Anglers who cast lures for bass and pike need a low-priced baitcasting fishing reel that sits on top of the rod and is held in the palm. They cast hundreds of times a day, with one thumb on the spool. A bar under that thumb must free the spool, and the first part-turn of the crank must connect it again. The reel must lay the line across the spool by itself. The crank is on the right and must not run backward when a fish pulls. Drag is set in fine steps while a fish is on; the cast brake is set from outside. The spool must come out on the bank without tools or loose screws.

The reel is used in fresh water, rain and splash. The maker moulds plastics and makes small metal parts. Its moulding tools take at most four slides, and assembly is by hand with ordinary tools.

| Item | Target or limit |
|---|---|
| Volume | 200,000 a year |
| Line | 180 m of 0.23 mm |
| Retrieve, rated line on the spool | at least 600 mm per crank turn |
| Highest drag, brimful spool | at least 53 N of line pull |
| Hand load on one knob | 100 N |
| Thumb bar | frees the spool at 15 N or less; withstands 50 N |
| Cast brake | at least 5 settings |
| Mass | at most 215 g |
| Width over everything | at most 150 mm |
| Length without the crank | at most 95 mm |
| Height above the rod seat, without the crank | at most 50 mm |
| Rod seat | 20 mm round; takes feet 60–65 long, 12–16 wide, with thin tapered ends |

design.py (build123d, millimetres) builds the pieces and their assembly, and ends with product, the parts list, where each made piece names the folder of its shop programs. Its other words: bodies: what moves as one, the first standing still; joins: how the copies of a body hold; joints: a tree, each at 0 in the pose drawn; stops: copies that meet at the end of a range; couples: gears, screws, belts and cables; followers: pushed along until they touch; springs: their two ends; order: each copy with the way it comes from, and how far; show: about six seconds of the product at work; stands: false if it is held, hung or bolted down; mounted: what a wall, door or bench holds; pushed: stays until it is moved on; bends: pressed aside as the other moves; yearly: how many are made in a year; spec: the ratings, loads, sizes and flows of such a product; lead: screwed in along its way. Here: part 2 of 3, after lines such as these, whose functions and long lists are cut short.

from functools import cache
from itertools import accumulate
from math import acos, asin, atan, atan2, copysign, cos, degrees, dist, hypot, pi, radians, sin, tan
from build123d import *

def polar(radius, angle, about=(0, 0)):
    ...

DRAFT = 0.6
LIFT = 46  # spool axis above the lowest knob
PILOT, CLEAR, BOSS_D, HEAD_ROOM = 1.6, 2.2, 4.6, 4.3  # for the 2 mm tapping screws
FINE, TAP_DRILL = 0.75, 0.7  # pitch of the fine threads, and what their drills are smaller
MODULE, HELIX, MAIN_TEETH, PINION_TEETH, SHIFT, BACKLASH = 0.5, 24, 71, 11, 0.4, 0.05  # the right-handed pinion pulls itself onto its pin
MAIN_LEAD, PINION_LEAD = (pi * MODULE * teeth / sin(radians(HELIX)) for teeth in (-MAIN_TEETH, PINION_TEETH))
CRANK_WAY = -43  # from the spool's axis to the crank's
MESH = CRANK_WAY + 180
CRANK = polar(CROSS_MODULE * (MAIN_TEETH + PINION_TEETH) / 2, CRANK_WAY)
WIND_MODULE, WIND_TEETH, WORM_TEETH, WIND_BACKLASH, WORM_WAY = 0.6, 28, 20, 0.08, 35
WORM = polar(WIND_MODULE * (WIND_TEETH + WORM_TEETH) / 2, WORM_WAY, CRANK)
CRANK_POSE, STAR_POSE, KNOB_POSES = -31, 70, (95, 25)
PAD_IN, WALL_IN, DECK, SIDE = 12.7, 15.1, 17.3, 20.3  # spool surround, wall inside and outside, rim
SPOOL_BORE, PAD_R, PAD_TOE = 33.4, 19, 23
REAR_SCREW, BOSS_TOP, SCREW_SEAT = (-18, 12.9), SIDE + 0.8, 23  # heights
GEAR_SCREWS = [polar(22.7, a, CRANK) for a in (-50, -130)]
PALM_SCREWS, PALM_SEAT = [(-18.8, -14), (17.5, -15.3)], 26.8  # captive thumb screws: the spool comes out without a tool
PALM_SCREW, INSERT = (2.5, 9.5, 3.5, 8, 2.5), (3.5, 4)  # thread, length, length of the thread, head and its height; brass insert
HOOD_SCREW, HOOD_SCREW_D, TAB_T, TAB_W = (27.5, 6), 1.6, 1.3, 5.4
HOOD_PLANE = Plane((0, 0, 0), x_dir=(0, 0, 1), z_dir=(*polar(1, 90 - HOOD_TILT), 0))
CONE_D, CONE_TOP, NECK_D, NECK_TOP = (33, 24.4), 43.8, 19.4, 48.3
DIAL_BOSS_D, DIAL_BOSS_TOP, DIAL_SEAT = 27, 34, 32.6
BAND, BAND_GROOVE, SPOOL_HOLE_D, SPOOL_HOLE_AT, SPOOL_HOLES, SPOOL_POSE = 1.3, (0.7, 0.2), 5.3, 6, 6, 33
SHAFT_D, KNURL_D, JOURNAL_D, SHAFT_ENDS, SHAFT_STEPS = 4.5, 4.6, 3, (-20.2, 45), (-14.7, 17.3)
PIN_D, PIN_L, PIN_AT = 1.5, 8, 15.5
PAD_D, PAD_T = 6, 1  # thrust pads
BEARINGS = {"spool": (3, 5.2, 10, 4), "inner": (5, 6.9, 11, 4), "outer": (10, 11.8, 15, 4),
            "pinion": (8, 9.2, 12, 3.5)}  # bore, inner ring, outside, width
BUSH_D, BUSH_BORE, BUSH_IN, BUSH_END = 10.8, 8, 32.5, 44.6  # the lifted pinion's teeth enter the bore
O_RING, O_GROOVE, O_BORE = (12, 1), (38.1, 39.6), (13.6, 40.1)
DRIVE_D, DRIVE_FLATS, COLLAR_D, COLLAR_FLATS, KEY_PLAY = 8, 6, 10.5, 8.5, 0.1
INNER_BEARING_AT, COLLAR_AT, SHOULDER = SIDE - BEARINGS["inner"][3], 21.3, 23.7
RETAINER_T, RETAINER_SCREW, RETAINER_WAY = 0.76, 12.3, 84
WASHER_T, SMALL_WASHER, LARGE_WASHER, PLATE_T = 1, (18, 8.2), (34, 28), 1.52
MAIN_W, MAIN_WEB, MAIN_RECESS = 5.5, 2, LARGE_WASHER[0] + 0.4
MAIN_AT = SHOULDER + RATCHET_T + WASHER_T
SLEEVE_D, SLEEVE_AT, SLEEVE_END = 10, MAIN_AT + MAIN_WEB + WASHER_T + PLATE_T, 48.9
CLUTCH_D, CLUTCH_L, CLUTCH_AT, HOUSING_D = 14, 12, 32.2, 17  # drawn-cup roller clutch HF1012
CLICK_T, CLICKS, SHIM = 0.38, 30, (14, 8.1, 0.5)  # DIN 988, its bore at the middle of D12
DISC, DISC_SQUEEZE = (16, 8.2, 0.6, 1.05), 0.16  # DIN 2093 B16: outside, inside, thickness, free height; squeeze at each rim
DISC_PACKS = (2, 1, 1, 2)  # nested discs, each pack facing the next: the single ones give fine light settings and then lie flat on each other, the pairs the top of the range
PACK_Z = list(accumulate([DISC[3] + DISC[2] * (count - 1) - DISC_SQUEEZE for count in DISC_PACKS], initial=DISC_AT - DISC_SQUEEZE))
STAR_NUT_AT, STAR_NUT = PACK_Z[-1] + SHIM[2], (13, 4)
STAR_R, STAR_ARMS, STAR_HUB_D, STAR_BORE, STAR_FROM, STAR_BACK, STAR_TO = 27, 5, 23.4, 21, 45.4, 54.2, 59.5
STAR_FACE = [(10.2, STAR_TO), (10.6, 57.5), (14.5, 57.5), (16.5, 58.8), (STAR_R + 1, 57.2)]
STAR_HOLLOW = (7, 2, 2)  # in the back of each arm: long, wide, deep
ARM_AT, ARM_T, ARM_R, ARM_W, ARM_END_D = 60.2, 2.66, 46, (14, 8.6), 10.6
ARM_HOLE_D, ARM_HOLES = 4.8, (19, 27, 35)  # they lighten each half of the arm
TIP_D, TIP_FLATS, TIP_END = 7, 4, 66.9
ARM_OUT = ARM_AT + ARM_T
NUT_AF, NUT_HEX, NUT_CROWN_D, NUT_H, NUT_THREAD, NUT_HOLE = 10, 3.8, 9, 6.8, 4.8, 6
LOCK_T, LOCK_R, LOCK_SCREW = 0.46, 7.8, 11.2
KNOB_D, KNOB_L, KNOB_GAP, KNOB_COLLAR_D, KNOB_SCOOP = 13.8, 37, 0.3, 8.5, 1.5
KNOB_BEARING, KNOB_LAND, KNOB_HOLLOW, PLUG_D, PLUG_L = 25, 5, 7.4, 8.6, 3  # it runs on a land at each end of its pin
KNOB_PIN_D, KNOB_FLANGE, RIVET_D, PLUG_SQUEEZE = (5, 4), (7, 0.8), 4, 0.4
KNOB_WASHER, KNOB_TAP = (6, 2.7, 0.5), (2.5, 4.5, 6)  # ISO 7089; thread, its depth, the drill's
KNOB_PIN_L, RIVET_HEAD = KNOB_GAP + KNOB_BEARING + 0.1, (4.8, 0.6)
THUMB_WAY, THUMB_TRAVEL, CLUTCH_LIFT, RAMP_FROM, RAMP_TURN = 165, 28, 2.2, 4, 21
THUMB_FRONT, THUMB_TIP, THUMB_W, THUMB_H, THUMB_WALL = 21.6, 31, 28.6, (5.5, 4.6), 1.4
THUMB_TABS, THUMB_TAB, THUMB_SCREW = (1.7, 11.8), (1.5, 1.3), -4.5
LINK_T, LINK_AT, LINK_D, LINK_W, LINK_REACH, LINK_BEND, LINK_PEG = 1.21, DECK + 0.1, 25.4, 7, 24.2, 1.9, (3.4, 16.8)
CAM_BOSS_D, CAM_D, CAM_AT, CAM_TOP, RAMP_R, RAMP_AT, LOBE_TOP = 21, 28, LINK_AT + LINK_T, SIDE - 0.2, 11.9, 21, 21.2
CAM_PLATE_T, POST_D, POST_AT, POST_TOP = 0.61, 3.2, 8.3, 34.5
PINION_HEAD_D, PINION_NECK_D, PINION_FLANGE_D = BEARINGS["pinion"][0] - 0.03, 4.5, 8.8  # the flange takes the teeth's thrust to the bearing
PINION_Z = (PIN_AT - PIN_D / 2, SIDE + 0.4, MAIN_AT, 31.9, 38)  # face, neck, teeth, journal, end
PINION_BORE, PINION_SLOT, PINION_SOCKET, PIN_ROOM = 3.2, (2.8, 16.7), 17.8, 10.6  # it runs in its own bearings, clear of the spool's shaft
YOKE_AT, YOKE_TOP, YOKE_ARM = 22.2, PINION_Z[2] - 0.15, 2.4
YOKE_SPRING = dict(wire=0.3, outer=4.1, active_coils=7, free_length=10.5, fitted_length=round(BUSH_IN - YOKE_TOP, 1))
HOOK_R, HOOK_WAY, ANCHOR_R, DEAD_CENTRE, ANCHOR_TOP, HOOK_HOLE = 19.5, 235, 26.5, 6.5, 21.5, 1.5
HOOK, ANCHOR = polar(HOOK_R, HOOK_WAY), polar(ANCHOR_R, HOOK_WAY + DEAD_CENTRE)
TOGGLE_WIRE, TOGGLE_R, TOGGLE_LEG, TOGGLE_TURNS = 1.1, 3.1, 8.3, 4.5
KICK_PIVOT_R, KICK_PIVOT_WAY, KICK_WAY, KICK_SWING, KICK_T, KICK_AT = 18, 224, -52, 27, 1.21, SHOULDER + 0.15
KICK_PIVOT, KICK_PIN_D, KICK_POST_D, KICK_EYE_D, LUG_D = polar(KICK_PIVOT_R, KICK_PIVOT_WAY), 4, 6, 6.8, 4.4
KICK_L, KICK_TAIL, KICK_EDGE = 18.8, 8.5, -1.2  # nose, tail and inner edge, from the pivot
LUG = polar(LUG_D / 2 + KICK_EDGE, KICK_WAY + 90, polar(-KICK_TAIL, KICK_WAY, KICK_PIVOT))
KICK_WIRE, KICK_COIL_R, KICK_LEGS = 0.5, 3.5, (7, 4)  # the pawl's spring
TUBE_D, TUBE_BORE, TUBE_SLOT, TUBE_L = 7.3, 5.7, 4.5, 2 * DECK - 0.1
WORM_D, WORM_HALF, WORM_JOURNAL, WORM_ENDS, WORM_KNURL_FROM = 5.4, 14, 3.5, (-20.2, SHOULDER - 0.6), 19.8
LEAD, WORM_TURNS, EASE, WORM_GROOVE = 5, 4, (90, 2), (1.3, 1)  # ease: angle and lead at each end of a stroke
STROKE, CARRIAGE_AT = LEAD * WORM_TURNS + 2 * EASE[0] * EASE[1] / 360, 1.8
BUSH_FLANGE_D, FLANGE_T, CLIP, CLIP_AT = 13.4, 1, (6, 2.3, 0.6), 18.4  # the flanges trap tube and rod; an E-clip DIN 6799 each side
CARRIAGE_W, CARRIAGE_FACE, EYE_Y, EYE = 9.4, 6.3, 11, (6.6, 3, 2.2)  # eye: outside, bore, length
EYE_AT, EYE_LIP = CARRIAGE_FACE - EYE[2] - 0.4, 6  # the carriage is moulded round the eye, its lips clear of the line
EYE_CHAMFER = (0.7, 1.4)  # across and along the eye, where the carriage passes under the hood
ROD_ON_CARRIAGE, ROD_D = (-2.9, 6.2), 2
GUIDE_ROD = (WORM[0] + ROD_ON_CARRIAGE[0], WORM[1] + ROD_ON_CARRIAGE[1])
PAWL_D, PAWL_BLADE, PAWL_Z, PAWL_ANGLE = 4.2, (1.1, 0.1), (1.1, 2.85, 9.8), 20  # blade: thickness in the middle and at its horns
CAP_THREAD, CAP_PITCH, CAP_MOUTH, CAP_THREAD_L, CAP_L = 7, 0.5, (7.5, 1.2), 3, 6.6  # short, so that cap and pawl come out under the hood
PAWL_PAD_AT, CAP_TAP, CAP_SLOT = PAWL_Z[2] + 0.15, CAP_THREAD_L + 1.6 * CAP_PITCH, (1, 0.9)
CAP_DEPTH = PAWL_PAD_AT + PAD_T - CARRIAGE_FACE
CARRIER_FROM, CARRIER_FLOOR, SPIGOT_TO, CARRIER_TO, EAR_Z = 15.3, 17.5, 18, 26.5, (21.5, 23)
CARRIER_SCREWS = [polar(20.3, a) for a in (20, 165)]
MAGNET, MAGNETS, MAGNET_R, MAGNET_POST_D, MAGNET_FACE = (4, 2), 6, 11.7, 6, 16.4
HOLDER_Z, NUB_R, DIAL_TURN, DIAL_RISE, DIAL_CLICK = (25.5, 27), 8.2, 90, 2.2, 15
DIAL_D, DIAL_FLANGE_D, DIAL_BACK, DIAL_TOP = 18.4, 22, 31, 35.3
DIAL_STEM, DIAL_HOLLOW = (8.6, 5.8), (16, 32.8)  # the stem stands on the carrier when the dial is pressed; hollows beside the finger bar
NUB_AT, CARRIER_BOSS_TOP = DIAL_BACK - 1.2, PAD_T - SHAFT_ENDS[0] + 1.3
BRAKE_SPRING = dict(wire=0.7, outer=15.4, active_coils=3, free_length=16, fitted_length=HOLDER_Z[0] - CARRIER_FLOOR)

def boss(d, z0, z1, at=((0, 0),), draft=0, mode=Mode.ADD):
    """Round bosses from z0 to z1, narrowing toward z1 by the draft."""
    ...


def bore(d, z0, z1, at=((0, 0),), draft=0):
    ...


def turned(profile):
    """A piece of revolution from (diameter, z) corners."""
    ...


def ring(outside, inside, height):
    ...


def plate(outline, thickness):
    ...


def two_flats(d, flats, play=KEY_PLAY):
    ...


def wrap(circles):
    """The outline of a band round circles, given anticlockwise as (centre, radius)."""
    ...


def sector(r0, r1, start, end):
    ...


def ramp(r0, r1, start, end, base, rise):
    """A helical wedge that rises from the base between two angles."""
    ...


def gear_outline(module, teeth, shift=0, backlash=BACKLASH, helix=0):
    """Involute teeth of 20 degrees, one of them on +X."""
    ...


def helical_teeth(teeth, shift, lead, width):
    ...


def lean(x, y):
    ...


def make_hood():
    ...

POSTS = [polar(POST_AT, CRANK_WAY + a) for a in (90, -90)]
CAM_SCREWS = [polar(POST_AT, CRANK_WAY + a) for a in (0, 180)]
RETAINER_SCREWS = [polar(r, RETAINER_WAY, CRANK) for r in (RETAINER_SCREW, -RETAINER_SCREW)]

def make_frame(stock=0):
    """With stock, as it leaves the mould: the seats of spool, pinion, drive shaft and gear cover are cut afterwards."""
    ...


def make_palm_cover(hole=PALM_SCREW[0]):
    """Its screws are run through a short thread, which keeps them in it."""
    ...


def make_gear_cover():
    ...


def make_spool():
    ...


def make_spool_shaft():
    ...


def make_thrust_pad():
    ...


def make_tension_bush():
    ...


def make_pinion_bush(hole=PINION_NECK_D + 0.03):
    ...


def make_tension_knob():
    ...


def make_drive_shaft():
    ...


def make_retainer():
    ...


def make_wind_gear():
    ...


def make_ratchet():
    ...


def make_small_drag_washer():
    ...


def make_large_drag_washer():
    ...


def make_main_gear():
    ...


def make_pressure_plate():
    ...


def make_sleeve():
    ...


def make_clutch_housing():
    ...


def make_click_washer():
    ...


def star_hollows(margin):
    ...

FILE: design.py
def make_star():
    (nut_af, nut_h), floor = STAR_NUT, STAR_NUT_AT + STAR_NUT[1]
    with BuildPart() as star:
        with BuildSketch(Plane.XY.offset(STAR_BACK)) as arms:
            Circle(STAR_HUB_D / 2 + 0.6)
            with PolarLocations(0, STAR_ARMS):
                Polygon((8, -3.6), (STAR_R, -1.8), (STAR_R, 1.8), (8, 3.6), align=None)
            corners = arms.vertices().sort_by_distance((0, 0))
            fillet(corners[:2 * STAR_ARMS], 4)
            fillet(arms.vertices().sort_by_distance((0, 0))[-2 * STAR_ARMS:], 1.6)
        extrude(amount=STAR_TO - STAR_BACK, taper=2)
        add(turned([(0, STAR_BACK), (0, STAR_TO), *[(2 * r, z) for r, z in STAR_FACE], (2 * STAR_FACE[-1][0], STAR_BACK)]), mode=Mode.INTERSECT)
        boss(STAR_HUB_D + 0.1, STAR_BACK, STAR_FROM, draft=DRAFT)
        fillet(min(star.edges().filter_by_position(Axis.Z, STAR_BACK, STAR_BACK), key=lambda edge: abs(edge.length - pi * STAR_HUB_D)), 0.5)
        bore(STAR_BORE + 0.1, STAR_FROM, STAR_BACK + 1.5, draft=DRAFT)
        boss(17.4, floor, STAR_NUT_AT + 0.3)
        boss(1.2, STAR_BACK + 1.5, SLEEVE_END - 1.5, [polar(STAR_BORE / 2 + 0.02, (k + 0.5) * 360 / CLICKS + CRANK_POSE - STAR_POSE) for k in range(CLICKS)], DRAFT)  # click ribs
        with BuildSketch(Plane.XY.offset(floor)):
            RegularPolygon(nut_af / 2 - 0.02, 6, major_radius=False)
        extrude(amount=-nut_h, mode=Mode.SUBTRACT)
        bore(DRIVE_D + 0.4, STAR_FROM, STAR_TO)
        extrude(star_hollows(0), STAR_HOLLOW[2], dir=(0, 0, 1), mode=Mode.SUBTRACT)
    return star.part


def make_crank_arm():
    with BuildSketch() as outline:
        Polygon((0, ARM_W[0] / 2), (LOCK_SCREW, ARM_W[0] / 2), (ARM_R, ARM_W[1] / 2), (ARM_R, -ARM_W[1] / 2), (LOCK_SCREW, -ARM_W[0] / 2), (0, -ARM_W[0] / 2), align=None)
        with Locations((ARM_R, 0)):
            Circle(ARM_END_D / 2)
        fillet(outline.vertices().filter_by_position(Axis.X, 1, ARM_R), 6)
        with Locations((ARM_R, 0)):
            Circle(RIVET_D / 2 + 0.05, mode=Mode.SUBTRACT)
        with Locations(*[(x, 0) for x in ARM_HOLES]):
            Circle(ARM_HOLE_D / 2, mode=Mode.SUBTRACT)
        mirror(about=Plane.YZ)
        add(two_flats(TIP_D, TIP_FLATS), mode=Mode.SUBTRACT)
        with Locations((LOCK_SCREW, 0)):
            Circle(2.5 / 2, mode=Mode.SUBTRACT)  # M2.5
    return plate(outline.sketch, ARM_T)


def crank_nut_profile():
    corners = NUT_AF / cos(pi / 6)
    return [(TIP_D - TAP_DRILL, 0), (corners, 0), (corners, NUT_HEX - 0.6), (NUT_CROWN_D, NUT_HEX), (NUT_CROWN_D, NUT_H - 1), (NUT_CROWN_D - 0.5, NUT_H - 0.3),
            (NUT_CROWN_D - 2, NUT_H), (0, NUT_H), (0, NUT_HOLE), (TIP_D - TAP_DRILL, NUT_HOLE)]


def make_crank_nut():
    with BuildPart() as nut:
        add(turned(crank_nut_profile()))
        with BuildSketch():
            RegularPolygon(NUT_AF / 2, 6, major_radius=False)
        extrude(amount=NUT_H, mode=Mode.INTERSECT)
        bore(TIP_D, 0, NUT_THREAD)
    return nut.part


def make_lock_plate():
    with BuildSketch() as outline:
        add(wrap([((0, 0), LOCK_R), ((LOCK_SCREW, 0), 3.4)]))
        for turn in (0, 30):
            RegularPolygon(NUT_AF / 2 + 0.1, 6, major_radius=False, rotation=turn, mode=Mode.SUBTRACT)
        with Locations((LOCK_SCREW, 0)):
            Circle(1.4, mode=Mode.SUBTRACT)
    return plate(outline.sketch, LOCK_T)


def make_knob():
    with BuildPart() as knob:
        with BuildSketch(Plane.XZ):
            with BuildLine():
                Polyline((KNOB_COLLAR_D / 2, 0.7), (KNOB_COLLAR_D / 2 - 0.1, 0), (0, 0), (0, KNOB_L), (PLUG_D / 2 + 0.4, KNOB_L), (KNOB_D / 2 - 0.5, KNOB_L - 0.4),
                         (KNOB_D / 2, KNOB_L - 1.2), (KNOB_D / 2, 4.6))
                TangentArc((KNOB_D / 2, 4.6), (KNOB_COLLAR_D / 2, 0.7), tangent=(0, -1))
            make_face()
        revolve(axis=Axis.Z)
        for angle, middle, radius in ((0, 15, 125), (180, 15, 125), (90, 18, 90), (270, 18, 90)):  # four hollow facets
            with BuildSketch(Plane.XZ.rotated((0, 0, angle))):
                with Locations((KNOB_D / 2 - KNOB_SCOOP + radius, middle)):
                    Circle(radius)
            extrude(amount=KNOB_D / 2, both=True, taper=0 if angle % 180 else -1, mode=Mode.SUBTRACT)
        bore(KNOB_FLANGE[0] + 0.2, 0, KNOB_FLANGE[1] + 0.1 - KNOB_GAP)
        bore(KNOB_PIN_D[0] + 0.24, 0, KNOB_BEARING - KNOB_LAND, draft=0.5)
        bore(KNOB_PIN_D[1] + 0.22, KNOB_BEARING, 0, draft=0.5)
        bore(KNOB_HOLLOW + 0.2, KNOB_L, KNOB_BEARING, draft=0.5)
        bore(PLUG_D - PLUG_SQUEEZE, KNOB_L, KNOB_L - PLUG_L)
    return knob.part


def make_knob_plug():
    return turned([(0, -1.2), (PLUG_D - 2.4, -1.2), (PLUG_D - 2.4, -PLUG_L), (PLUG_D, -PLUG_L), (PLUG_D, 0), (4, 0.2), (0, 0.2)])


def knob_pin_profile(tail):
    (root, tip), (flange_d, flange), step = KNOB_PIN_D, KNOB_FLANGE, KNOB_FLANGE[1] + KNOB_LAND
    return [*tail, (RIVET_D, 0), (flange_d, 0), (flange_d, flange), (root, flange), (root, step), (tip, step + 6), (tip, KNOB_PIN_L), (0, KNOB_PIN_L)]

def make_knob_pin(tail=None):
    (d, h), (thread_d, thread_l, hole_l) = RIVET_HEAD, KNOB_TAP
    with BuildPart() as pin:
        add(turned(knob_pin_profile(tail or [(0, -ARM_T - h), (d - 0.5, -ARM_T - h), (d, -ARM_T - h / 2), (d, -ARM_T), (RIVET_D, -ARM_T)])))
        bore(thread_d, KNOB_PIN_L, KNOB_PIN_L - thread_l)
        bore(thread_d - 0.45, KNOB_PIN_L, KNOB_PIN_L - hole_l)
    return pin.part


# ---------------------------------------------------------------- clutch; link, thumb bar and cam have +X toward the thumb

def make_pinion():
    face, neck, teeth, journal, end = PINION_Z
    with BuildPart() as pinion:
        boss(PINION_HEAD_D, face, SIDE)
        boss(PINION_FLANGE_D, SIDE, neck)
        boss(PINION_NECK_D, neck, end)
        chamfer([pinion.edges().sort_by(Axis.Z)[k] for k in (0, -1)], 0.3)
        add(Pos(Z=teeth) * helical_teeth(PINION_TEETH, SHIFT, PINION_LEAD, journal - teeth))
        bore(PINION_BORE, face, end)
        bore(SHAFT_D + 0.3, face, PINION_SOCKET)
        with Locations((0, 0, face)):
            Box(PINION_HEAD_D + 1, PINION_SLOT[0], 2 * (PINION_SLOT[1] - face), mode=Mode.SUBTRACT)
    return pinion.part


def make_yoke():
    posts, tip = [(0, POST_AT), (0, -POST_AT)], CAM_D / 2 - 0.1
    with BuildPart() as yoke:
        with BuildSketch(Plane.XY.offset(YOKE_AT)):
            for post in posts:
                add(wrap([((-1.2, 0), 3.2), (post, 2.9)]))
            Rectangle(YOKE_ARM, 2 * tip)
        extrude(amount=YOKE_TOP - YOKE_AT, taper=DRAFT)
        boss(PINION_HEAD_D - 0.2, YOKE_AT, PINION_Z[1] + 0.15, draft=DRAFT)  # reaches down to the pinion's flange
        with Locations(*[(0, side * (RAMP_R + tip) / 2, YOKE_AT) for side in (1, -1)]):  # feet that ride the ramps
            Cylinder(YOKE_AT - RAMP_AT - 0.05, tip - RAMP_R - 0.1, rotation=(90, 0, 0))
        with BuildSketch():
            with Locations((5, 0)):
                SlotCenterToCenter(10, PINION_NECK_D + 0.3)
            with Locations((6.2, 0)):
                Rectangle(10, PINION_HEAD_D)
        extrude(amount=YOKE_TOP, mode=Mode.SUBTRACT)
        bore(POST_D + 0.2, YOKE_AT, YOKE_TOP, posts)
    return yoke.part

def make_cam():
    (pivot, lug, hook), peg = [tuple(Vector(point).rotate(Axis.Z, -THUMB_WAY))[:2] for point in (KICK_PIVOT, LUG, HOOK)], (LINK_PEG[1], 0)
    with BuildPart() as cam:
        with BuildSketch(Plane.XY.offset(CAM_AT)):
            add(wrap([((0, 0), 2), (peg, 2.7), (lug, 2.9), (pivot, 3.8), (hook, 2)]))
        extrude(amount=LOBE_TOP - CAM_AT, taper=DRAFT)  # the lobe that carries the link's peg, the pawl and the toggle's hook
        boss(CAM_D, CAM_AT, RAMP_AT, draft=DRAFT)
        bore(CAM_D - 0.1, RAMP_AT, LOBE_TOP)
        bore(2 * RAMP_R - 0.1, CAM_TOP, LOBE_TOP)
        bore(CAM_BOSS_D + 0.3, CAM_AT, CAM_TOP)
        for start in (CRANK_WAY + side - THUMB_WAY - RAMP_FROM for side in (90, 270)):
            top = start - RAMP_TURN
            add(ramp(RAMP_R, CAM_D / 2 - 0.1, start, top, RAMP_AT, CLUTCH_LIFT + 0.05))
            extrude(sector(RAMP_R, CAM_D / 2 - 0.1, top - 8, top).moved(Pos(Z=RAMP_AT)), CLUTCH_LIFT + 0.05, dir=(0, 0, 1))
        boss(KICK_POST_D, LOBE_TOP, KICK_AT, [pivot], DRAFT)
        boss(KICK_PIN_D - 0.1, KICK_AT, KICK_AT + KICK_T + 0.1, [pivot])
        bore(2.4, CAM_AT, KICK_AT - 1.6, [pivot], DRAFT)
        boss(LUG_D + 0.05, LOBE_TOP, KICK_AT + KICK_T, [lug], DRAFT)
        bore(HOOK_HOLE, CAM_AT, LOBE_TOP, [hook])
        boss(LINK_PEG[0], CAM_AT, LINK_AT + 0.05, [peg])
    return cam.part


def make_cam_plate():
    with BuildSketch() as outline:
        Circle(RAMP_R - 0.25)
        Circle(PIN_ROOM / 2, mode=Mode.SUBTRACT)  # holds the pinion's bearing in
        with PolarLocations(POST_AT, 2):
            Circle(CLEAR / 2, mode=Mode.SUBTRACT)
        with PolarLocations(POST_AT, 2, 90):
            Circle(POST_D / 2 + 0.1, mode=Mode.SUBTRACT)
    return plate(outline.sketch, CAM_PLATE_T)


def link_outline(reach):
    with BuildSketch() as outline:
        Circle(LINK_D / 2)
        Rectangle(reach, LINK_W, align=(Align.MIN, Align.CENTER))
        fillet(outline.vertices().filter_by_position(Axis.X, 1, LINK_D / 2 - 0.1), 3)
        Circle(CAM_BOSS_D / 2 + 0.15, mode=Mode.SUBTRACT)
        with Locations((LINK_PEG[1], 0)):
            Circle(LINK_PEG[0] / 2 + 0.05, mode=Mode.SUBTRACT)
    return outline.sketch


def make_link():
    bend_x, bend_z = LINK_REACH - LINK_T - LINK_BEND, LINK_AT - LINK_BEND
    with BuildPart() as link:
        extrude(link_outline(bend_x).moved(Pos(Z=LINK_AT)), LINK_T, dir=(0, 0, 1))
        with BuildSketch(Plane.XZ):  # the tongue, bent through both walls
            with Locations((bend_x, bend_z)):
                add(sector(LINK_BEND, LINK_BEND + LINK_T, 0, 90))
            with Locations((LINK_REACH, bend_z)):
                Rectangle(LINK_T, bend_z + DECK - 0.1, align=Align.MAX)
        extrude(amount=LINK_W / 2, both=True)
        with BuildSketch(Plane.YZ.offset(LINK_REACH)):
            with Locations(*[(0, z) for z in THUMB_TABS]):
                Rectangle(THUMB_TAB[0] + 0.2, THUMB_TAB[1] + 0.2)
            with Locations((0, THUMB_SCREW)):
                Circle(CLEAR / 2)
        extrude(amount=-LINK_T, mode=Mode.SUBTRACT)
    return link.part


def thumb_body(inset):
    front, half, (top, bottom) = THUMB_FRONT - inset, THUMB_W / 2 - inset, THUMB_H
    with BuildPart() as body:
        with BuildSketch(Plane.XZ):
            with BuildLine():
                back = EllipticalCenterArc((LINK_REACH, 0), THUMB_TIP - LINK_REACH - inset, half - 0.1, start_angle=-90, arc_size=180)
                Polyline(back @ 0, (front, -half), (front, half), back @ 1)
            make_face()
        extrude(amount=8, both=True)
        with BuildSketch():
            with BuildLine():
                pad = ThreePointArc((front, inset - top), (LINK_REACH + 3, inset - top + 0.9), (THUMB_TIP + 1, inset - top + 2.8))
                Polyline(pad @ 1, (THUMB_TIP + 1, bottom - inset - 0.6), (front, bottom - inset), pad @ 0)
            make_face()
        extrude(amount=THUMB_W, both=True, mode=Mode.INTERSECT)
    return body.part


def make_thumb_bar():
    with BuildPart() as bar:
        add(thumb_body(0))
        fillet([e for e in bar.edges() if e.length > THUMB_W and e.center().X > LINK_REACH], 0.8)
        with Locations((THUMB_FRONT, 1 - THUMB_H[0], 0)):  # ears that run against the walls
            Box(3.7, 7, 2 * WALL_IN + 0.4, align=(Align.MIN, Align.MIN, Align.CENTER))
        add(thumb_body(THUMB_WALL), mode=Mode.SUBTRACT)
        with BuildPart():
            with BuildSketch(Plane.YZ.offset(LINK_REACH)):
                with Locations((0, THUMB_SCREW)):
                    Circle(BOSS_D / 2 - 0.2)
                with Locations(*[(0, z) for z in THUMB_TABS]):
                    Rectangle(9, THUMB_TAB[1])
            extrude(amount=8, taper=-DRAFT)
            add(thumb_body(THUMB_WALL / 2), mode=Mode.INTERSECT)
        with Locations((LINK_REACH, 0, 0)):
            Box(6, LINK_W + 0.1, 2 * SIDE, align=(Align.MAX, Align.CENTER, Align.CENTER), mode=Mode.SUBTRACT)
        with BuildSketch(Plane.YZ.offset(LINK_REACH)):
            with Locations(*[(0, z) for z in THUMB_TABS]):
                Rectangle(*THUMB_TAB)
        extrude(amount=THUMB_FRONT - 1.1 - LINK_REACH, taper=DRAFT)
        with Locations(Plane.YZ.offset(LINK_REACH).location * Pos(0, THUMB_SCREW)):
            bore(PILOT, 0, 5.4)
    return bar.part


def make_kick_pawl():
    knuckle, belly, tail = (((x, KICK_EDGE - r), r) for x, r in ((KICK_L - 3.4, 1.2), (0, 1.8), (-KICK_TAIL - 0.5, 1.1)))
    with BuildSketch() as outline:
        add(wrap([tail, belly, (knuckle[0], knuckle[1] + 0.01)]))
        add(wrap([knuckle, ((KICK_L - 0.9, -2.4), 0.6), ((KICK_L, 0), 0.6)]))  # the nose, hooked to clear the tooth before
        Circle(KICK_EYE_D / 2)
        Circle(KICK_PIN_D / 2 + 0.05, mode=Mode.SUBTRACT)
    return plate(outline.sketch, KICK_T)


def wound(wire, radius, start, winding, z, legs, hooks):
    """A torsion spring about the Z axis that rises from an angle and a height, left-handed if its winding is negative.
    Its legs are tangents with hooks that end at the given heights; each is listed as root, corner and tip."""
    pitch, ends = wire + 0.05, []
    for way, turned_by, leg, hook in zip((-1, 1), (0, winding), legs, hooks):
        root, height = polar(radius, start + turned_by), z + pitch * abs(turned_by) / 360
        corner = polar(leg, start + turned_by + way * copysign(90, winding), root)
        ends.append([(*root, height), (*corner, height), (*corner, hook)])
    return dict(wire=wire, radius=radius, winding=winding, pitch=pitch, bend=1.3 * wire, ends=ends)


TOGGLE_SPAN = dist(HOOK, ANCHOR) + HOOK_HOLE - TOGGLE_WIRE  # the hooks bear on the far sides of their holes
TOGGLE_SPREAD = degrees(asin(TOGGLE_SPAN / 2 / hypot(TOGGLE_LEG, TOGGLE_R)) - atan2(TOGGLE_R, TOGGLE_LEG))  # of each leg, from +Y
TOGGLE = wound(TOGGLE_WIRE, TOGGLE_R, -TOGGLE_SPREAD, 2 * TOGGLE_SPREAD - 360 * TOGGLE_TURNS, (DECK + CAM_AT) / 2,
               (TOGGLE_LEG, TOGGLE_LEG), (LOBE_TOP - 0.3, DECK + 2))  # both hooks bear at the coil's middle, so it doesn't tip
# The lower leg of the pawl's spring lies on the lug, the upper one's hook on the pawl's inner edge.
KICK_START = degrees(atan2(LUG[1] - KICK_PIVOT[1], LUG[0] - KICK_PIVOT[0]) + acos((KICK_COIL_R + (KICK_WIRE + LUG_D) / 2) / dist(LUG, KICK_PIVOT)))
KICK_END = KICK_WAY + degrees(asin((KICK_EDGE + KICK_WIRE / 2) / hypot(KICK_COIL_R, KICK_LEGS[1])) - atan2(KICK_LEGS[1], KICK_COIL_R))
KICK_SPRING = wound(KICK_WIRE, KICK_COIL_R, KICK_START, 4 * 360 + KICK_END - KICK_START, LOBE_TOP + KICK_WIRE / 2 + 0.05, KICK_LEGS, (KICK_AT - 0.5, KICK_AT + KICK_T))


def make_wound_spring(wire, radius, bend, ends, **_):
    low, high = (root[2] for root, _, _ in ends)
    with BuildPart() as spring:
        with Locations((0, 0, low - wire / 2 - 0.01)):
            add(ring(2 * radius + wire + 0.02, 2 * radius - wire - 0.02, high - low + wire + 0.02))
        for end in ends:
            with BuildLine() as leg:
                FilletPolyline(*end, radius=bend)
            with BuildSketch(Plane(end[2])):
                Circle(wire / 2)
            sweep(path=leg.wire())
    return spring.part


def make_spring(wire, outer, fitted_length, **_):
    return ring(outer, outer - 2 * wire, fitted_length)


# ---------------------------------------------------------------- level wind

def tube_section():
    with BuildSketch() as section:
        Circle(TUBE_D / 2)
        Circle(TUBE_BORE / 2, mode=Mode.SUBTRACT)
        Rectangle(TUBE_D, TUBE_SLOT, align=(Align.MIN, Align.CENTER), mode=Mode.SUBTRACT)
    return section.sketch


def make_shield_tube():
    with BuildPart() as tube:
        extrude(tube_section(), TUBE_L / 2, both=True)
    return tube.part


def make_guide_rod():
    with BuildPart() as rod:
        Cylinder(ROD_D / 2, TUBE_L)
    return rod.part


def worm_profile():
    (left, right), (_, groove, width), fit = WORM_ENDS, CLIP, WORM_JOURNAL
    half = [(WORM_D, WORM_HALF), (fit, WORM_HALF), (fit, CLIP_AT), (groove, CLIP_AT), (groove, CLIP_AT + width + 0.05), (fit, CLIP_AT + width + 0.05)]
    return [(0, left), (fit - 0.6, left), (fit, left + 0.3), *[(d, -z) for d, z in half[::-1]], *half, (fit, right - 0.3), (fit - 0.6, right), (0, right)]


def worm_track(parts=WORM_TURNS):
    """The endless groove as (angle, z, turn, lead): right-handed out, left-handed back, easing off at both ends."""
    angle, z = 0, -STROKE / 2
    for hand in (1, -1):
        for turn, lead in [EASE, *[(360 * WORM_TURNS / parts, LEAD)] * parts, EASE]:
            yield angle, z, turn, hand * lead
            angle, z = angle + turn, z + hand * lead * turn / 360


def make_worm():
    (width, depth), r = WORM_GROOVE, WORM_D / 2
    with BuildPart() as worm:
        add(turned(worm_profile()), rotation=(0, 0, 17))
        for angle, z, turn, lead in worm_track():
            section = Face(Wire.make_polygon([(*polar(r + a, angle), z + b * width / 2) for a, b in ((-depth, -1), (0.3, -1), (0.3, 1), (-depth, 1))]))
            path = Edge.make_helix(abs(lead), abs(lead) * turn / 360, r, lefthand=lead < 0)
            add(Solid.sweep(section, Pos(Z=z + min(0, lead) * turn / 360) * Rot(Z=angle + turn * (lead < 0)) * path, is_frenet=True), mode=Mode.SUBTRACT)
    return worm.part


def make_worm_bush():
    return turned([(WORM_JOURNAL + 0.2, WORM_HALF + 0.15), (TUBE_BORE - 0.1, WORM_HALF + 0.15), (TUBE_BORE - 0.05, DECK),
                   (BUSH_FLANGE_D, DECK), (BUSH_FLANGE_D, DECK + FLANGE_T), (WORM_JOURNAL + 0.2, DECK + FLANGE_T)])


def make_worm_gear():
    with BuildPart() as gear:
        extrude(gear_outline(WIND_MODULE, WORM_TEETH, backlash=WIND_BACKLASH).moved(Pos(Z=COLLAR_AT)), WORM_ENDS[1] - COLLAR_AT)
        boss(7, COLLAR_AT, CLIP_AT + CLIP[2] + 0.05)
        bore(WORM_JOURNAL - 0.08, DECK, SHOULDER)
    return gear.part


def make_carriage():
    half, eye_d = CARRIAGE_W / 2, EYE[0]
    with BuildPart() as carriage:
        with BuildSketch():
            with BuildLine():
                back = CenterArc((0, 0), TUBE_D / 2 + 1.4, 52, 218)
                Polyline(back @ 1, (CARRIAGE_FACE, -half), (CARRIAGE_FACE, EYE_Y), (CARRIAGE_FACE - 3, EYE_Y), back @ 0)
            make_face()
        extrude(amount=half, taper=DRAFT)
        mirror(about=Plane.XY)
        with BuildSketch():  # a rib out to the guide rod
            add(wrap([(ROD_ON_CARRIAGE, 2.3), ((0, 0), 3), ((2.6, ROD_ON_CARRIAGE[1]), 2.3)]))
        extrude(amount=1.5, both=True)
        with BuildPart() as collar:  # round the eye
            with BuildSketch(Plane.YZ.offset(CARRIAGE_FACE + 0.1)):
                with Locations((EYE_Y, 0)):
                    Circle(half - 0.1)
            extrude(amount=EYE_AT - CARRIAGE_FACE - 0.6)
            front = collar.faces().sort_by(Axis.X)[-1]
            chamfer(front.edges(), *EYE_CHAMFER, reference=front)
        with BuildSketch(Plane.YZ.offset(CARRIAGE_FACE - 0.2)):
            Circle(CAP_THREAD / 2 - 0.02)
        extrude(amount=CAP_THREAD_L + 0.2)
        for d, y, start, length in ((PAWL_D + 0.15, 0, 0, 12), (EYE_LIP, EYE_Y, -6, 18), (eye_d, EYE_Y, EYE_AT, EYE[2])):
            with BuildSketch(Plane.YZ.offset(start)):
                with Locations((y, 0)):
                    Circle(d / 2)
            extrude(amount=length, mode=Mode.SUBTRACT)
        for end in (half, -half):
            bore(TUBE_D + 0.3, end, 0, draft=DRAFT)
        bore(ROD_D + 0.2, -half, half, [ROD_ON_CARRIAGE])
    return carriage.part


def make_pawl():
    """Its blade is a lens: the pointed horns pass on the right side of the points where the grooves cross."""
    (tip, shoulder, end), (middle, horn), reach = PAWL_Z, PAWL_BLADE, PAWL_D / 2 - 0.01
    with BuildPart() as pawl:
        boss(PAWL_D, shoulder, end)
        with BuildSketch(Plane.XY.offset(tip)):
            with BuildLine():
                flanks = [ThreePointArc((-reach, side * horn / 2), (0, side * middle / 2), (reach, side * horn / 2)) for side in (1, -1)]
                for at_end in (0, 1):
                    Line(*[flank @ at_end for flank in flanks])
            make_face()
        extrude(amount=shoulder - tip)
        Cylinder(WORM_D / 2 - WORM_GROOVE[1] + 0.15, PAWL_D, rotation=(90, 0, 0), mode=Mode.SUBTRACT)  # straddles the groove's root
    return pawl.part


def make_pawl_cap():
    with BuildPart() as cap:
        boss(CARRIAGE_W, 0, CAP_L, draft=DRAFT)
        fillet(cap.faces().sort_by(Axis.Z)[-1].edges(), 0.8)
        with Locations((0, 0, CAP_L)):  # for a screwdriver, through the hood's lattice
            Box(CARRIAGE_W, CAP_SLOT[0], 2 * CAP_SLOT[1], mode=Mode.SUBTRACT)
        bore(CAP_MOUTH[0], 0, CAP_MOUTH[1])
        bore(CAP_THREAD, 0, CAP_TAP)
        bore(CAP_THREAD - CAP_PITCH, 0, CAP_DEPTH)
    return cap.part


# ---------------------------------------------------------------- magnetic brake; +Z points to the palm

MAGNET_PLACES = [polar(MAGNET_R, 360 * k / MAGNETS) for k in range(MAGNETS)]


def make_brake_carrier(stock=0):
    """With stock, as it leaves the mould: spigot and bearing seat are turned afterwards."""
    _, _, seat, width = BEARINGS["spool"]
    pad, ears = PAD_T - SHAFT_ENDS[0], [(x, -y) for x, y in CARRIER_SCREWS]
    with BuildPart() as carrier:
        boss(SPOOL_BORE - 0.08 + stock, CARRIER_FROM, SPIGOT_TO)  # centres in the frame
        chamfer(carrier.edges().sort_by(Axis.Z)[0], 0.3)
        for end in (SPIGOT_TO, CARRIER_TO):
            boss(SPOOL_BORE + 0.6, EAR_Z[0], end, draft=DRAFT)
        with BuildSketch(Plane.XY.offset(EAR_Z[0])):
            for ear in ears:
                add(wrap([((0, 0), 12), (ear, 2.6)]))
        extrude(amount=EAR_Z[1] - EAR_Z[0])
        bore(SPOOL_BORE - 2.4, CARRIER_TO, CARRIER_FLOOR, draft=DRAFT)
        boss(seat + 3.4, CARRIER_FLOOR, CARRIER_FROM + width + 1, draft=DRAFT)
        boss(PAD_D + 3, CARRIER_FROM + width + 1, CARRIER_BOSS_TOP)
        bore(seat - 0.04 - stock, CARRIER_FROM, CARRIER_FROM + width)
        bore(PAD_D + 0.1, CARRIER_FROM, pad)
        bore(MAGNET_POST_D + 0.4, CARRIER_FROM, CARRIER_FLOOR, MAGNET_PLACES)
        bore(CLEAR, *EAR_Z, ears)
    return carrier.part


def make_magnet_holder():
    with BuildPart() as holder:
        boss(SPOOL_BORE - 3.4, *HOLDER_Z)
        boss(MAGNET_POST_D + 0.1, HOLDER_Z[0], MAGNET_FACE, MAGNET_PLACES, DRAFT)
        with PolarLocations(NUB_R, 3, 30):  # nubs that ride the dial's ramps
            with Locations((0, 0, NUB_AT)):
                Sphere(0.95)
        with BuildSketch(Plane.XY.offset(HOLDER_Z[1])):  # on ribs that meet its stops
            with PolarLocations(NUB_R, 3, 30):
                SlotOverall(4.4, 2)
        extrude(amount=NUB_AT - HOLDER_Z[1])
        bore(MAGNET[0] + 0.06, MAGNET_FACE, MAGNET_FACE + MAGNET[1], MAGNET_PLACES)
        bore(MAGNET_POST_D - 2.3, HOLDER_Z[1], MAGNET_FACE + MAGNET[1] + 1.2, MAGNET_PLACES, DRAFT)
        bore(DIAL_STEM[0] + 0.4, *HOLDER_Z)
    return holder.part

def make_dial():
    r0, r1, nub = NUB_R - 1.1, NUB_R + 1.1, degrees(asin(1.02 / (NUB_R - 1.2)))
    with BuildPart() as dial:
        boss(DIAL_FLANGE_D, DIAL_BACK, DIAL_SEAT, draft=1)
        boss(DIAL_D, DIAL_SEAT, DIAL_BOSS_TOP + 0.3, draft=1)
        boss(DIAL_HOLLOW[0], DIAL_BOSS_TOP + 0.3, DIAL_HOLLOW[1], draft=10, mode=Mode.SUBTRACT)
        with BuildPart():  # finger bar
            with BuildSketch(Plane.XY.offset(DIAL_HOLLOW[1])):
                SlotOverall(DIAL_D - 0.7, 3.4)
            extrude(amount=DIAL_TOP - DIAL_HOLLOW[1], taper=3)
            with Locations((0, 0, DIAL_TOP - 50)):
                Sphere(50, rotation=(90, 0, 0), mode=Mode.INTERSECT)
        boss(DIAL_STEM[0], DIAL_BACK, CARRIER_BOSS_TOP + 0.12, draft=DRAFT)
        bore(DIAL_STEM[1], CARRIER_BOSS_TOP, DIAL_BACK, draft=DRAFT)
        for start in (30, 150, 270):
            add(ramp(r0, r1, start + nub + 1, start - DIAL_TURN - nub - 1, 0.12 - DIAL_BACK, DIAL_RISE * (1 + 2 * (nub + 1) / DIAL_TURN)).mirror(Plane.XY))
            for turn in range(0, DIAL_TURN + 1, DIAL_CLICK):  # a notch for each setting
                with Locations(Rot(Z=start - turn) * Pos(NUB_R, 0, NUB_AT - DIAL_RISE * turn / DIAL_TURN)):
                    Cylinder(0.97, 3, rotation=(0, 90, 0), mode=Mode.SUBTRACT)
            with BuildSketch(Plane.XY.offset(DIAL_BACK)):  # stop between two ramps
                add(sector(r0 - 0.1, r1 + 0.1, start + nub, start + 120 - DIAL_TURN - nub))
            extrude(amount=-DIAL_RISE - 1.3, taper=DRAFT)
    return dial.part


# ---------------------------------------------------------------- bought parts

def make_screw(d, length, head_d, head_h, point):
    with BuildPart() as screw:
        add(turned([(0, -length), (point[0], -length), (d, point[1] - length), (d, 0), (head_d, 0), (head_d, 0.5 * head_h), (0.85 * head_d, 0.85 * head_h), (0.6 * head_d, head_h), (0, head_h)]))
        with BuildSketch(Plane.XY.offset(head_h)):
            for turn in (0, 90):
                Rectangle(0.55 * head_d, 0.12 * head_d, rotation=turn)
        extrude(amount=-0.6 * head_h, mode=Mode.SUBTRACT)
    return screw.part


def make_palm_screw():
    d, length, threaded, head_d, head_h = PALM_SCREW
    with BuildPart() as screw:
        add(turned([(0, -length), (d - 0.6, -length), (d, 0.3 - length), (d, threaded - length), (d - 0.7, threaded - length), (d - 0.7, 0), (0, 0)]))
        with BuildSketch():
            Polygon(*[polar(head_d / 2 - 0.25 * (k % 2), 7.5 * k) for k in range(48)], align=None)
        extrude(amount=head_h)
        with Locations((0, 0, head_h)):
            Box(head_d, 1.2, 2, mode=Mode.SUBTRACT)
    return screw.part


def make_bearing(name):
    inside, ring_d, outside, width = BEARINGS[name]
    return ring(ring_d, inside, width), ring(outside, ring_d + 0.4, width)

def make_roller_clutch():
    cup = turned([(CLUTCH_D, 0), (CLUTCH_D, CLUTCH_L), (SLEEVE_D + 0.6, CLUTCH_L), (SLEEVE_D + 0.6, CLUTCH_L - 0.5), (CLUTCH_D - 1, CLUTCH_L - 0.5),
                  (CLUTCH_D - 1, 0.5), (SLEEVE_D + 0.6, 0.5), (SLEEVE_D + 0.6, 0)])
    return cup, turned([(SLEEVE_D, 0.6), (CLUTCH_D - 1.05, 0.6), (CLUTCH_D - 1.05, CLUTCH_L - 0.6), (SLEEVE_D, CLUTCH_L - 0.6)])


def make_disc_spring():
    outside, inside, thickness, height = DISC
    return turned([(outside, 0), (outside, thickness), (inside, height), (inside, height - thickness)])


def disc_places():
    """The height of each disc's outer rim, and whether its cone points inward."""
    for pack, count in enumerate(DISC_PACKS):
        for k in range(count):
            yield PACK_Z[pack] + k * DISC[2] + DISC[3] * (pack % 2 == 0), pack % 2 == 0


def make_star_nut():
    with BuildPart() as nut:
        with BuildSketch():
            RegularPolygon(STAR_NUT[0] / 2, 6, major_radius=False)
            Circle(DRIVE_D / 2, mode=Mode.SUBTRACT)
        extrude(amount=STAR_NUT[1])
    return nut.part


def make_pin(d, length):
    return turned([(0, 0), (0.8 * d, 0), (d, 0.1 * d), (d, length - 0.1 * d), (0.8 * d, length), (0, length)])


def make_e_clip():
    outside, groove, thickness = CLIP
    with BuildSketch() as outline:
        Circle(outside / 2)
        Circle(groove / 2, mode=Mode.SUBTRACT)
        Polygon((0, -0.97), (1, -0.97), (3, -1.6), (3, 1.6), (1, 0.97), (0, 0.97), align=None, mode=Mode.SUBTRACT)
    return plate(outline.sketch, thickness)


def make_eye():
    outside, inside, length = EYE
    with BuildPart() as eye:
        add(ring(outside, inside, length))
        fillet(eye.edges().filter_by(GeomType.CIRCLE).sort_by(SortBy.RADIUS)[:2], 0.9)
    return eye.part


# ---------------------------------------------------------------- assembly

def at(point=(0, 0), z=0, turn=0, flip=False):
    """A place on the reel: a point of the side view, a distance along the spool's axis, and a turn about it."""
    return Pos(0, 0, LIFT) * Plane.YZ.location * Pos(*point, z) * Rot(Z=turn) * Rot(X=180 * flip)


def spot(point=(0, 0), z=0):
    return [z, point[0], point[1] + LIFT]


KNOBS = [polar(r, CRANK_POSE, CRANK) for r in (ARM_R, -ARM_R)]
WORM_GEAR_POSE = WORM_WAY + 180 + 180 / WORM_TEETH - (CRANK_POSE - WORM_WAY) * WIND_TEETH / WORM_TEETH
WORM_POSE = -EASE[0] - 360 * (CARRIAGE_AT / LEAD + WORM_TURNS / 2)  # brings the right-hand groove under the pawl
TOGGLE_WAY = degrees(atan2(HOOK[1] - ANCHOR[1], HOOK[0] - ANCHOR[0]))

if __name__ == "__main__":
    hood_screw, screw_5, screw_6, screw_10 = (make_screw(d, length, 1.9 * d, 0.83 * d, (0.2 * d, 0.8 * d)) for d, length in ((HOOD_SCREW_D, 4.5), (2, 5), (2, 6), (2, 10)))
    spool_bearing, inner_bearing, outer_bearing, pinion_bearing, clutch = *map(make_bearing, BEARINGS), make_roller_clutch()
    pad, disc, knob, plug, knob_pin = make_thrust_pad(), make_disc_spring(), make_knob(), make_knob_plug(), make_knob_pin()
    bush, magnet, yoke_spring = make_worm_bush(), make_pin(*MAGNET), make_spring(**YOKE_SPRING)
    palm_screw, insert, clip = make_palm_screw(), ring(INSERT[0], PALM_SCREW[0], -INSERT[1]), make_e_clip()
    knob_washer, knob_screw = ring(*KNOB_WASHER), make_screw(KNOB_TAP[0], 4, 4.7, 1.4, (1.9, 0.3))
    bearing_seats = [at(z=BUSH_END, flip=True), at(z=-CARRIER_FROM, flip=True)]
    forward = at(WORM, CARRIAGE_AT) * Rot(Y=90)
    toggle = at(((HOOK[0] + ANCHOR[0]) / 2, (HOOK[1] + ANCHOR[1]) / 2), 0, TOGGLE_WAY) * Pos(0, -TOGGLE["ends"][0][1][1])
    assembly = Compound(children=[
        at() * make_frame(),  # Frame
        at() * HOOD_PLANE.location * make_hood(),  # Hood
        at() * make_palm_cover(),  # Palm cover
        at() * make_gear_cover(),  # Gear cover
        *[at(HOOD_SCREW, side * (SIDE - 0.1), flip=side < 0) * hood_screw for side in (1, -1)],  # Hood screw
        at(REAR_SCREW, SCREW_SEAT) * screw_6,  # Cover screw
        *[at(point, -BOSS_TOP, flip=True) * insert for point in PALM_SCREWS],  # Insert
        *[at(point, -PALM_SEAT, flip=True) * palm_screw for point in PALM_SCREWS],  # Palm screw
        *[at(point, WALL_IN + lean(*point), flip=True) * screw_10 for point in GEAR_SCREWS],  # Gearbox screw
        at(turn=SPOOL_POSE) * make_spool(),  # Spool
        at(turn=MESH) * make_spool_shaft(),  # Spool shaft
        at(z=PIN_AT, turn=MESH) * Rot(Y=90) * Pos(Z=-PIN_L / 2) * ring(PIN_D + 0.01, 0.9, PIN_L),  # Clutch pin
        *[seat * spool_bearing[0] for seat in bearing_seats],  # Spool bearing inner ring
        *[seat * spool_bearing[1] for seat in bearing_seats],  # Spool bearing outer ring
        *[at(z=end, flip=end < 0) * pad for end in SHAFT_ENDS[::-1]],  # Thrust pad
        forward * Pos(Z=PAWL_PAD_AT) * pad,  # Thrust pad
        at() * make_tension_bush(),  # Tension bush
        at() * make_pinion_bush(),  # Pinion bush
        at(z=sum(O_GROOVE) / 2) * Torus(sum(O_RING) / 2, O_RING[1] / 2),  # O-ring
        at() * make_tension_knob(),  # Tension knob
        at(CRANK, 0, CRANK_POSE) * make_drive_shaft(),  # Drive shaft
        at(CRANK, INNER_BEARING_AT) * inner_bearing[0],  # Shaft bearing inner ring
        at(CRANK, INNER_BEARING_AT) * inner_bearing[1],  # Shaft bearing outer ring
        at(CRANK, INNER_BEARING_AT, flip=True) * make_screw(3, 6, 5.7, 1.65, (2.3, 0.35)),  # Shaft screw
        at(CRANK, SIDE, RETAINER_WAY) * make_retainer(),  # Retainer
        *[at(point, SIDE + RETAINER_T) * screw_5 for point in RETAINER_SCREWS],  # Plate screw
        at(CRANK, COLLAR_AT, CRANK_POSE) * make_wind_gear(),  # Wind gear
        at(CRANK, SHOULDER, CRANK_POSE) * make_ratchet(),  # Ratchet
        at(CRANK, MAIN_AT - WASHER_T) * make_small_drag_washer(),  # Small drag washer
        at(CRANK, MAIN_AT, MESH) * make_main_gear(),  # Main gear
        at(CRANK, MAIN_AT + MAIN_WEB) * make_large_drag_washer(),  # Large drag washer
        at(CRANK, SLEEVE_AT - PLATE_T, CRANK_POSE) * make_pressure_plate(),  # Pressure plate
        at(CRANK, SLEEVE_AT, CRANK_POSE) * make_sleeve(),  # Sleeve
        at(CRANK) * make_clutch_housing(),  # Clutch housing
        at(CRANK, CLUTCH_AT) * clutch[0],  # Roller clutch cup
        at(CRANK, CLUTCH_AT) * clutch[1],  # Roller clutch rollers
        at(CRANK, NECK_TOP, flip=True) * outer_bearing[0],  # Crank bearing inner ring
        at(CRANK, NECK_TOP, flip=True) * outer_bearing[1],  # Crank bearing outer ring
        at(CRANK, SLEEVE_END, CRANK_POSE) * make_click_washer(),  # Click washer
        *[at(CRANK, z, flip=flip) * disc for z, flip in disc_places()],  # Disc spring
        at(CRANK, STAR_NUT_AT - SHIM[2]) * ring(*SHIM),  # Shim
        at(CRANK, STAR_NUT_AT, STAR_POSE) * make_star_nut(),  # Star nut
        at(CRANK, 0, STAR_POSE) * make_star(),  # Star
        at(CRANK, ARM_AT, CRANK_POSE) * make_crank_arm(),  # Crank arm
        at(CRANK, ARM_OUT, CRANK_POSE) * make_crank_nut(),  # Crank nut
        at(CRANK, ARM_OUT, CRANK_POSE) * make_lock_plate(),  # Lock plate
        at(polar(LOCK_SCREW, CRANK_POSE, CRANK), ARM_OUT + LOCK_T) * make_screw(2.5, 3, 4.7, 1.4, (1.9, 0.3)),  # Lock screw
        *[at(point, ARM_OUT) * knob_pin for point in KNOBS],  # Knob pin
        *[at(point, ARM_OUT + KNOB_GAP, turn) * knob for point, turn in zip(KNOBS, KNOB_POSES)],  # Knob
        *[at(point, ARM_OUT + KNOB_GAP + KNOB_L) * plug for point in KNOBS],  # Knob plug
        *[at(point, ARM_OUT + KNOB_PIN_L) * knob_washer for point in KNOBS],  # Knob washer
        *[at(point, ARM_OUT + KNOB_PIN_L + KNOB_WASHER[2]) * knob_screw for point in KNOBS],  # Knob screw
        at(z=SIDE, flip=True) * pinion_bearing[0],  # Pinion bearing inner ring
        at(z=SIDE, flip=True) * pinion_bearing[1],  # Pinion bearing outer ring
        at(turn=MESH) * make_pinion(),  # Pinion
        at(turn=CRANK_WAY) * make_yoke(),  # Yoke
        *[at(point, YOKE_TOP) * yoke_spring for point in POSTS],  # Yoke spring
        at(turn=THUMB_WAY) * make_link(),  # Link
        at(turn=THUMB_WAY) * make_thumb_bar(),  # Thumb bar
        at(z=THUMB_SCREW, turn=THUMB_WAY) * Pos(LINK_REACH - LINK_T) * Rot(Y=-90) * screw_6,  # Thumb screw
        at(turn=THUMB_WAY) * make_cam(),  # Cam
        at(z=SIDE, turn=CRANK_WAY) * make_cam_plate(),  # Cam plate
        *[at(point, SIDE + CAM_PLATE_T) * screw_5 for point in CAM_SCREWS],  # Plate screw
        at(KICK_PIVOT, KICK_AT, KICK_WAY) * make_kick_pawl(),  # Kick pawl
        at(KICK_PIVOT) * make_wound_spring(**KICK_SPRING),  # Kick spring
        toggle * make_wound_spring(**TOGGLE),  # Toggle spring
        at(WORM) * make_shield_tube(),  # Shield tube
        at(GUIDE_ROD) * make_guide_rod(),  # Guide rod
        at(WORM, 0, WORM_POSE) * make_worm(),  # Worm
        *[at(WORM, flip=flip) * bush for flip in (False, True)],  # Worm bush
        at(WORM, 0, WORM_GEAR_POSE) * make_worm_gear(),  # Worm gear
        *[at(WORM, side * CLIP_AT, 180, flip=side < 0) * clip for side in (-1, 1)],  # E-clip
        at(WORM, CARRIAGE_AT) * make_carriage(),  # Carriage
        forward * Pos(0, EYE_Y, EYE_AT) * make_eye(),  # Line eye
        forward * Rot(Z=90 + PAWL_ANGLE) * make_pawl(),  # Pawl
        forward * Pos(Z=CARRIAGE_FACE) * make_pawl_cap(),  # Pawl cap
        at(flip=True) * make_brake_carrier(),  # Brake carrier
        *[at(point, -EAR_Z[0]) * screw_6 for point in CARRIER_SCREWS],  # Carrier screw
        at(flip=True) * make_magnet_holder(),  # Magnet holder
        *[at(point, -MAGNET_FACE, flip=True) * magnet for point in MAGNET_PLACES],  # Magnet
        at(z=-CARRIER_FLOOR, flip=True) * make_spring(**BRAKE_SPRING),  # Brake spring
        at(flip=True) * make_dial(),  # Dial
    ])

BLACK, STEEL = "gloss black paint", "stainless steel"
FRICTION = ("fabric", "#2b2b2d matt plastic")  # resin-bonded carbon weave

MADE = {  # material and finish
    "Frame": ("PA6-GF30", BLACK), "Hood": ("ABS", BLACK), "Palm cover": ("PA6-GF30", BLACK), "Gear cover": ("PA6-GF30", BLACK),
    "Spool": ("aluminium 6061-T6", "black anodised"), "Spool shaft": ("stainless steel 420", STEEL), "Thrust pad": ("bakelite", "#5a3a28 plastic"),
    "Tension bush": ("aluminium 6061-T6", "black anodised"), "Tension knob": ("aluminium 6063-T6", "black anodised"),
    "Drive shaft": ("stainless steel 420", STEEL), "Retainer": ("stainless spring steel 301", STEEL), "Wind gear": ("acetal (POM)", "white plastic"),
    "Ratchet": ("stainless spring steel 301", STEEL), "Small drag washer": FRICTION, "Large drag washer": FRICTION,
    "Main gear": ("aluminium 7075-T6", "gold anodised"), "Pressure plate": ("stainless spring steel 301", STEEL), "Sleeve": ("stainless steel 420", STEEL),
    "Click washer": ("stainless spring steel 301", STEEL), "Star": ("PA6-GF30", BLACK), "Crank arm": ("aluminium 7075-T6", "black anodised"),
    "Crank nut": ("aluminium 7075-T6", "black anodised"), "Lock plate": ("stainless steel 304", STEEL), "Knob pin": ("stainless steel 304", STEEL),
    "Knob": ("PA6", "#2b2b2d matt plastic"), "Knob plug": ("TPE", "#2b2b2d matt plastic"), "Pinion": ("brass C360", "brass"),
    "Yoke": ("PA6-GF30", "white plastic"), "Yoke spring": ("stainless steel 304", STEEL), "Link": ("stainless steel 420", STEEL),
    "Thumb bar": ("ABS", "black plastic"), "Cam": ("acetal (POM)", "white plastic"), "Cam plate": ("stainless steel 304", STEEL),
    "Kick pawl": ("stainless spring steel 301", STEEL), "Toggle spring": ("stainless spring steel 301", STEEL),
    "Shield tube": ("aluminium 6063-T6", "black anodised"), "Worm": ("aluminium 7075-T6", "black anodised"), "Worm bush": ("acetal (POM)", "black plastic"),
    "Worm gear": ("acetal (POM)", "white plastic"), "Carriage": ("acetal (POM)", "black plastic"), "Pawl": ("stainless steel 420", STEEL),
    "Pawl cap": ("acetal (POM)", "black plastic"), "Brake carrier": ("PA6-GF30", "black plastic"), "Magnet holder": ("ABS", "black plastic"),
    "Brake spring": ("stainless steel 304", STEEL), "Dial": ("ABS", "black plastic"),
    "Clutch housing": ("aluminium 6061-T6", "black anodised"), "Guide rod": ("stainless steel 304", STEEL),
    "Pinion bush": ("sintered bronze", "bronze"), "Kick spring": ("stainless spring steel 301", STEEL)}
BOUGHT = {
    "Hood screw": "TAPPING 1.6x4.5", "Plate screw": "TAPPING 2x5", "Thumb screw": "TAPPING 2x6", "Cover screw": "TAPPING 2x6", "Carrier screw": "TAPPING 2x6",
    "Gearbox screw": "TAPPING 2x10", "Star nut": "ISO4035 M8x0.75",
    "Shaft screw": "ISO7380 M3x6", "Lock screw": "ISO7380 M2.5x3", "Knob screw": "ISO7380 M2.5x4",  # all with a thread-locking patch
    "Knob washer": "ISO7089 M2.5", "Insert": "INSERT M2.5x4", "Palm screw": "captive knurled thumb screw M2.5 x 9.5, slotted head 8 x 2.5",
    "Clutch pin": "stainless slotted spring pin ISO 8752, 1.5 x 8", "E-clip": "DIN6799 2.3", "O-ring": "ORING 12x1", "Magnet": "MAGNET 4x2",
    "Spool bearing inner ring": "BEARING 623", "Spool bearing outer ring": "BEARING 623",
    "Shaft bearing inner ring": "stainless ball bearing MR115, 5 x 11 x 4", "Shaft bearing outer ring": "stainless ball bearing MR115, 5 x 11 x 4",
    "Crank bearing inner ring": "stainless ball bearing 6700, 10 x 15 x 4", "Crank bearing outer ring": "stainless ball bearing 6700, 10 x 15 x 4",
    "Pinion bearing inner ring": "stainless ball bearing MR128, 8 x 12 x 3.5", "Pinion bearing outer ring": "stainless ball bearing MR128, 8 x 12 x 3.5",
    "Roller clutch cup": "one-way roller clutch HF1012, 10 x 14 x 12, 5.3 N m", "Roller clutch rollers": "one-way roller clutch HF1012, 10 x 14 x 12, 5.3 N m",
    "Shim": "shim ring 8 x 14 x 0.5, stainless steel, DIN 988", "Disc spring": "disc spring DIN 2093 B, 16 x 8.2 x 0.6, 410 N",
    "Line eye": "ceramic line guide ring 6.6 x 3 x 2.2"}
pieces = {name: {"folder": name.lower().replace(" ", "_"), "material": material, "finish": finish} for name, (material, finish) in MADE.items()}
pieces |= {name: {"bought": sold_as} for name, sold_as in BOUGHT.items()}

for name in BOUGHT.keys() - {"O-ring", "Magnet", "Line eye"}:
    pieces[name] |= {"material": "stainless steel 420" if "bearing" in name or "Roller" in name else "stainless steel 304", "finish": STEEL}
for name in ("Disc spring", "Clutch pin", "E-clip"):
    pieces[name]["material"] = "stainless spring steel 301"
for name in ("Star nut", "Insert"):
    pieces[name] |= {"material": "brass C360", "finish": "brass"}
pieces["Roller clutch rollers"]["grams"] = 2
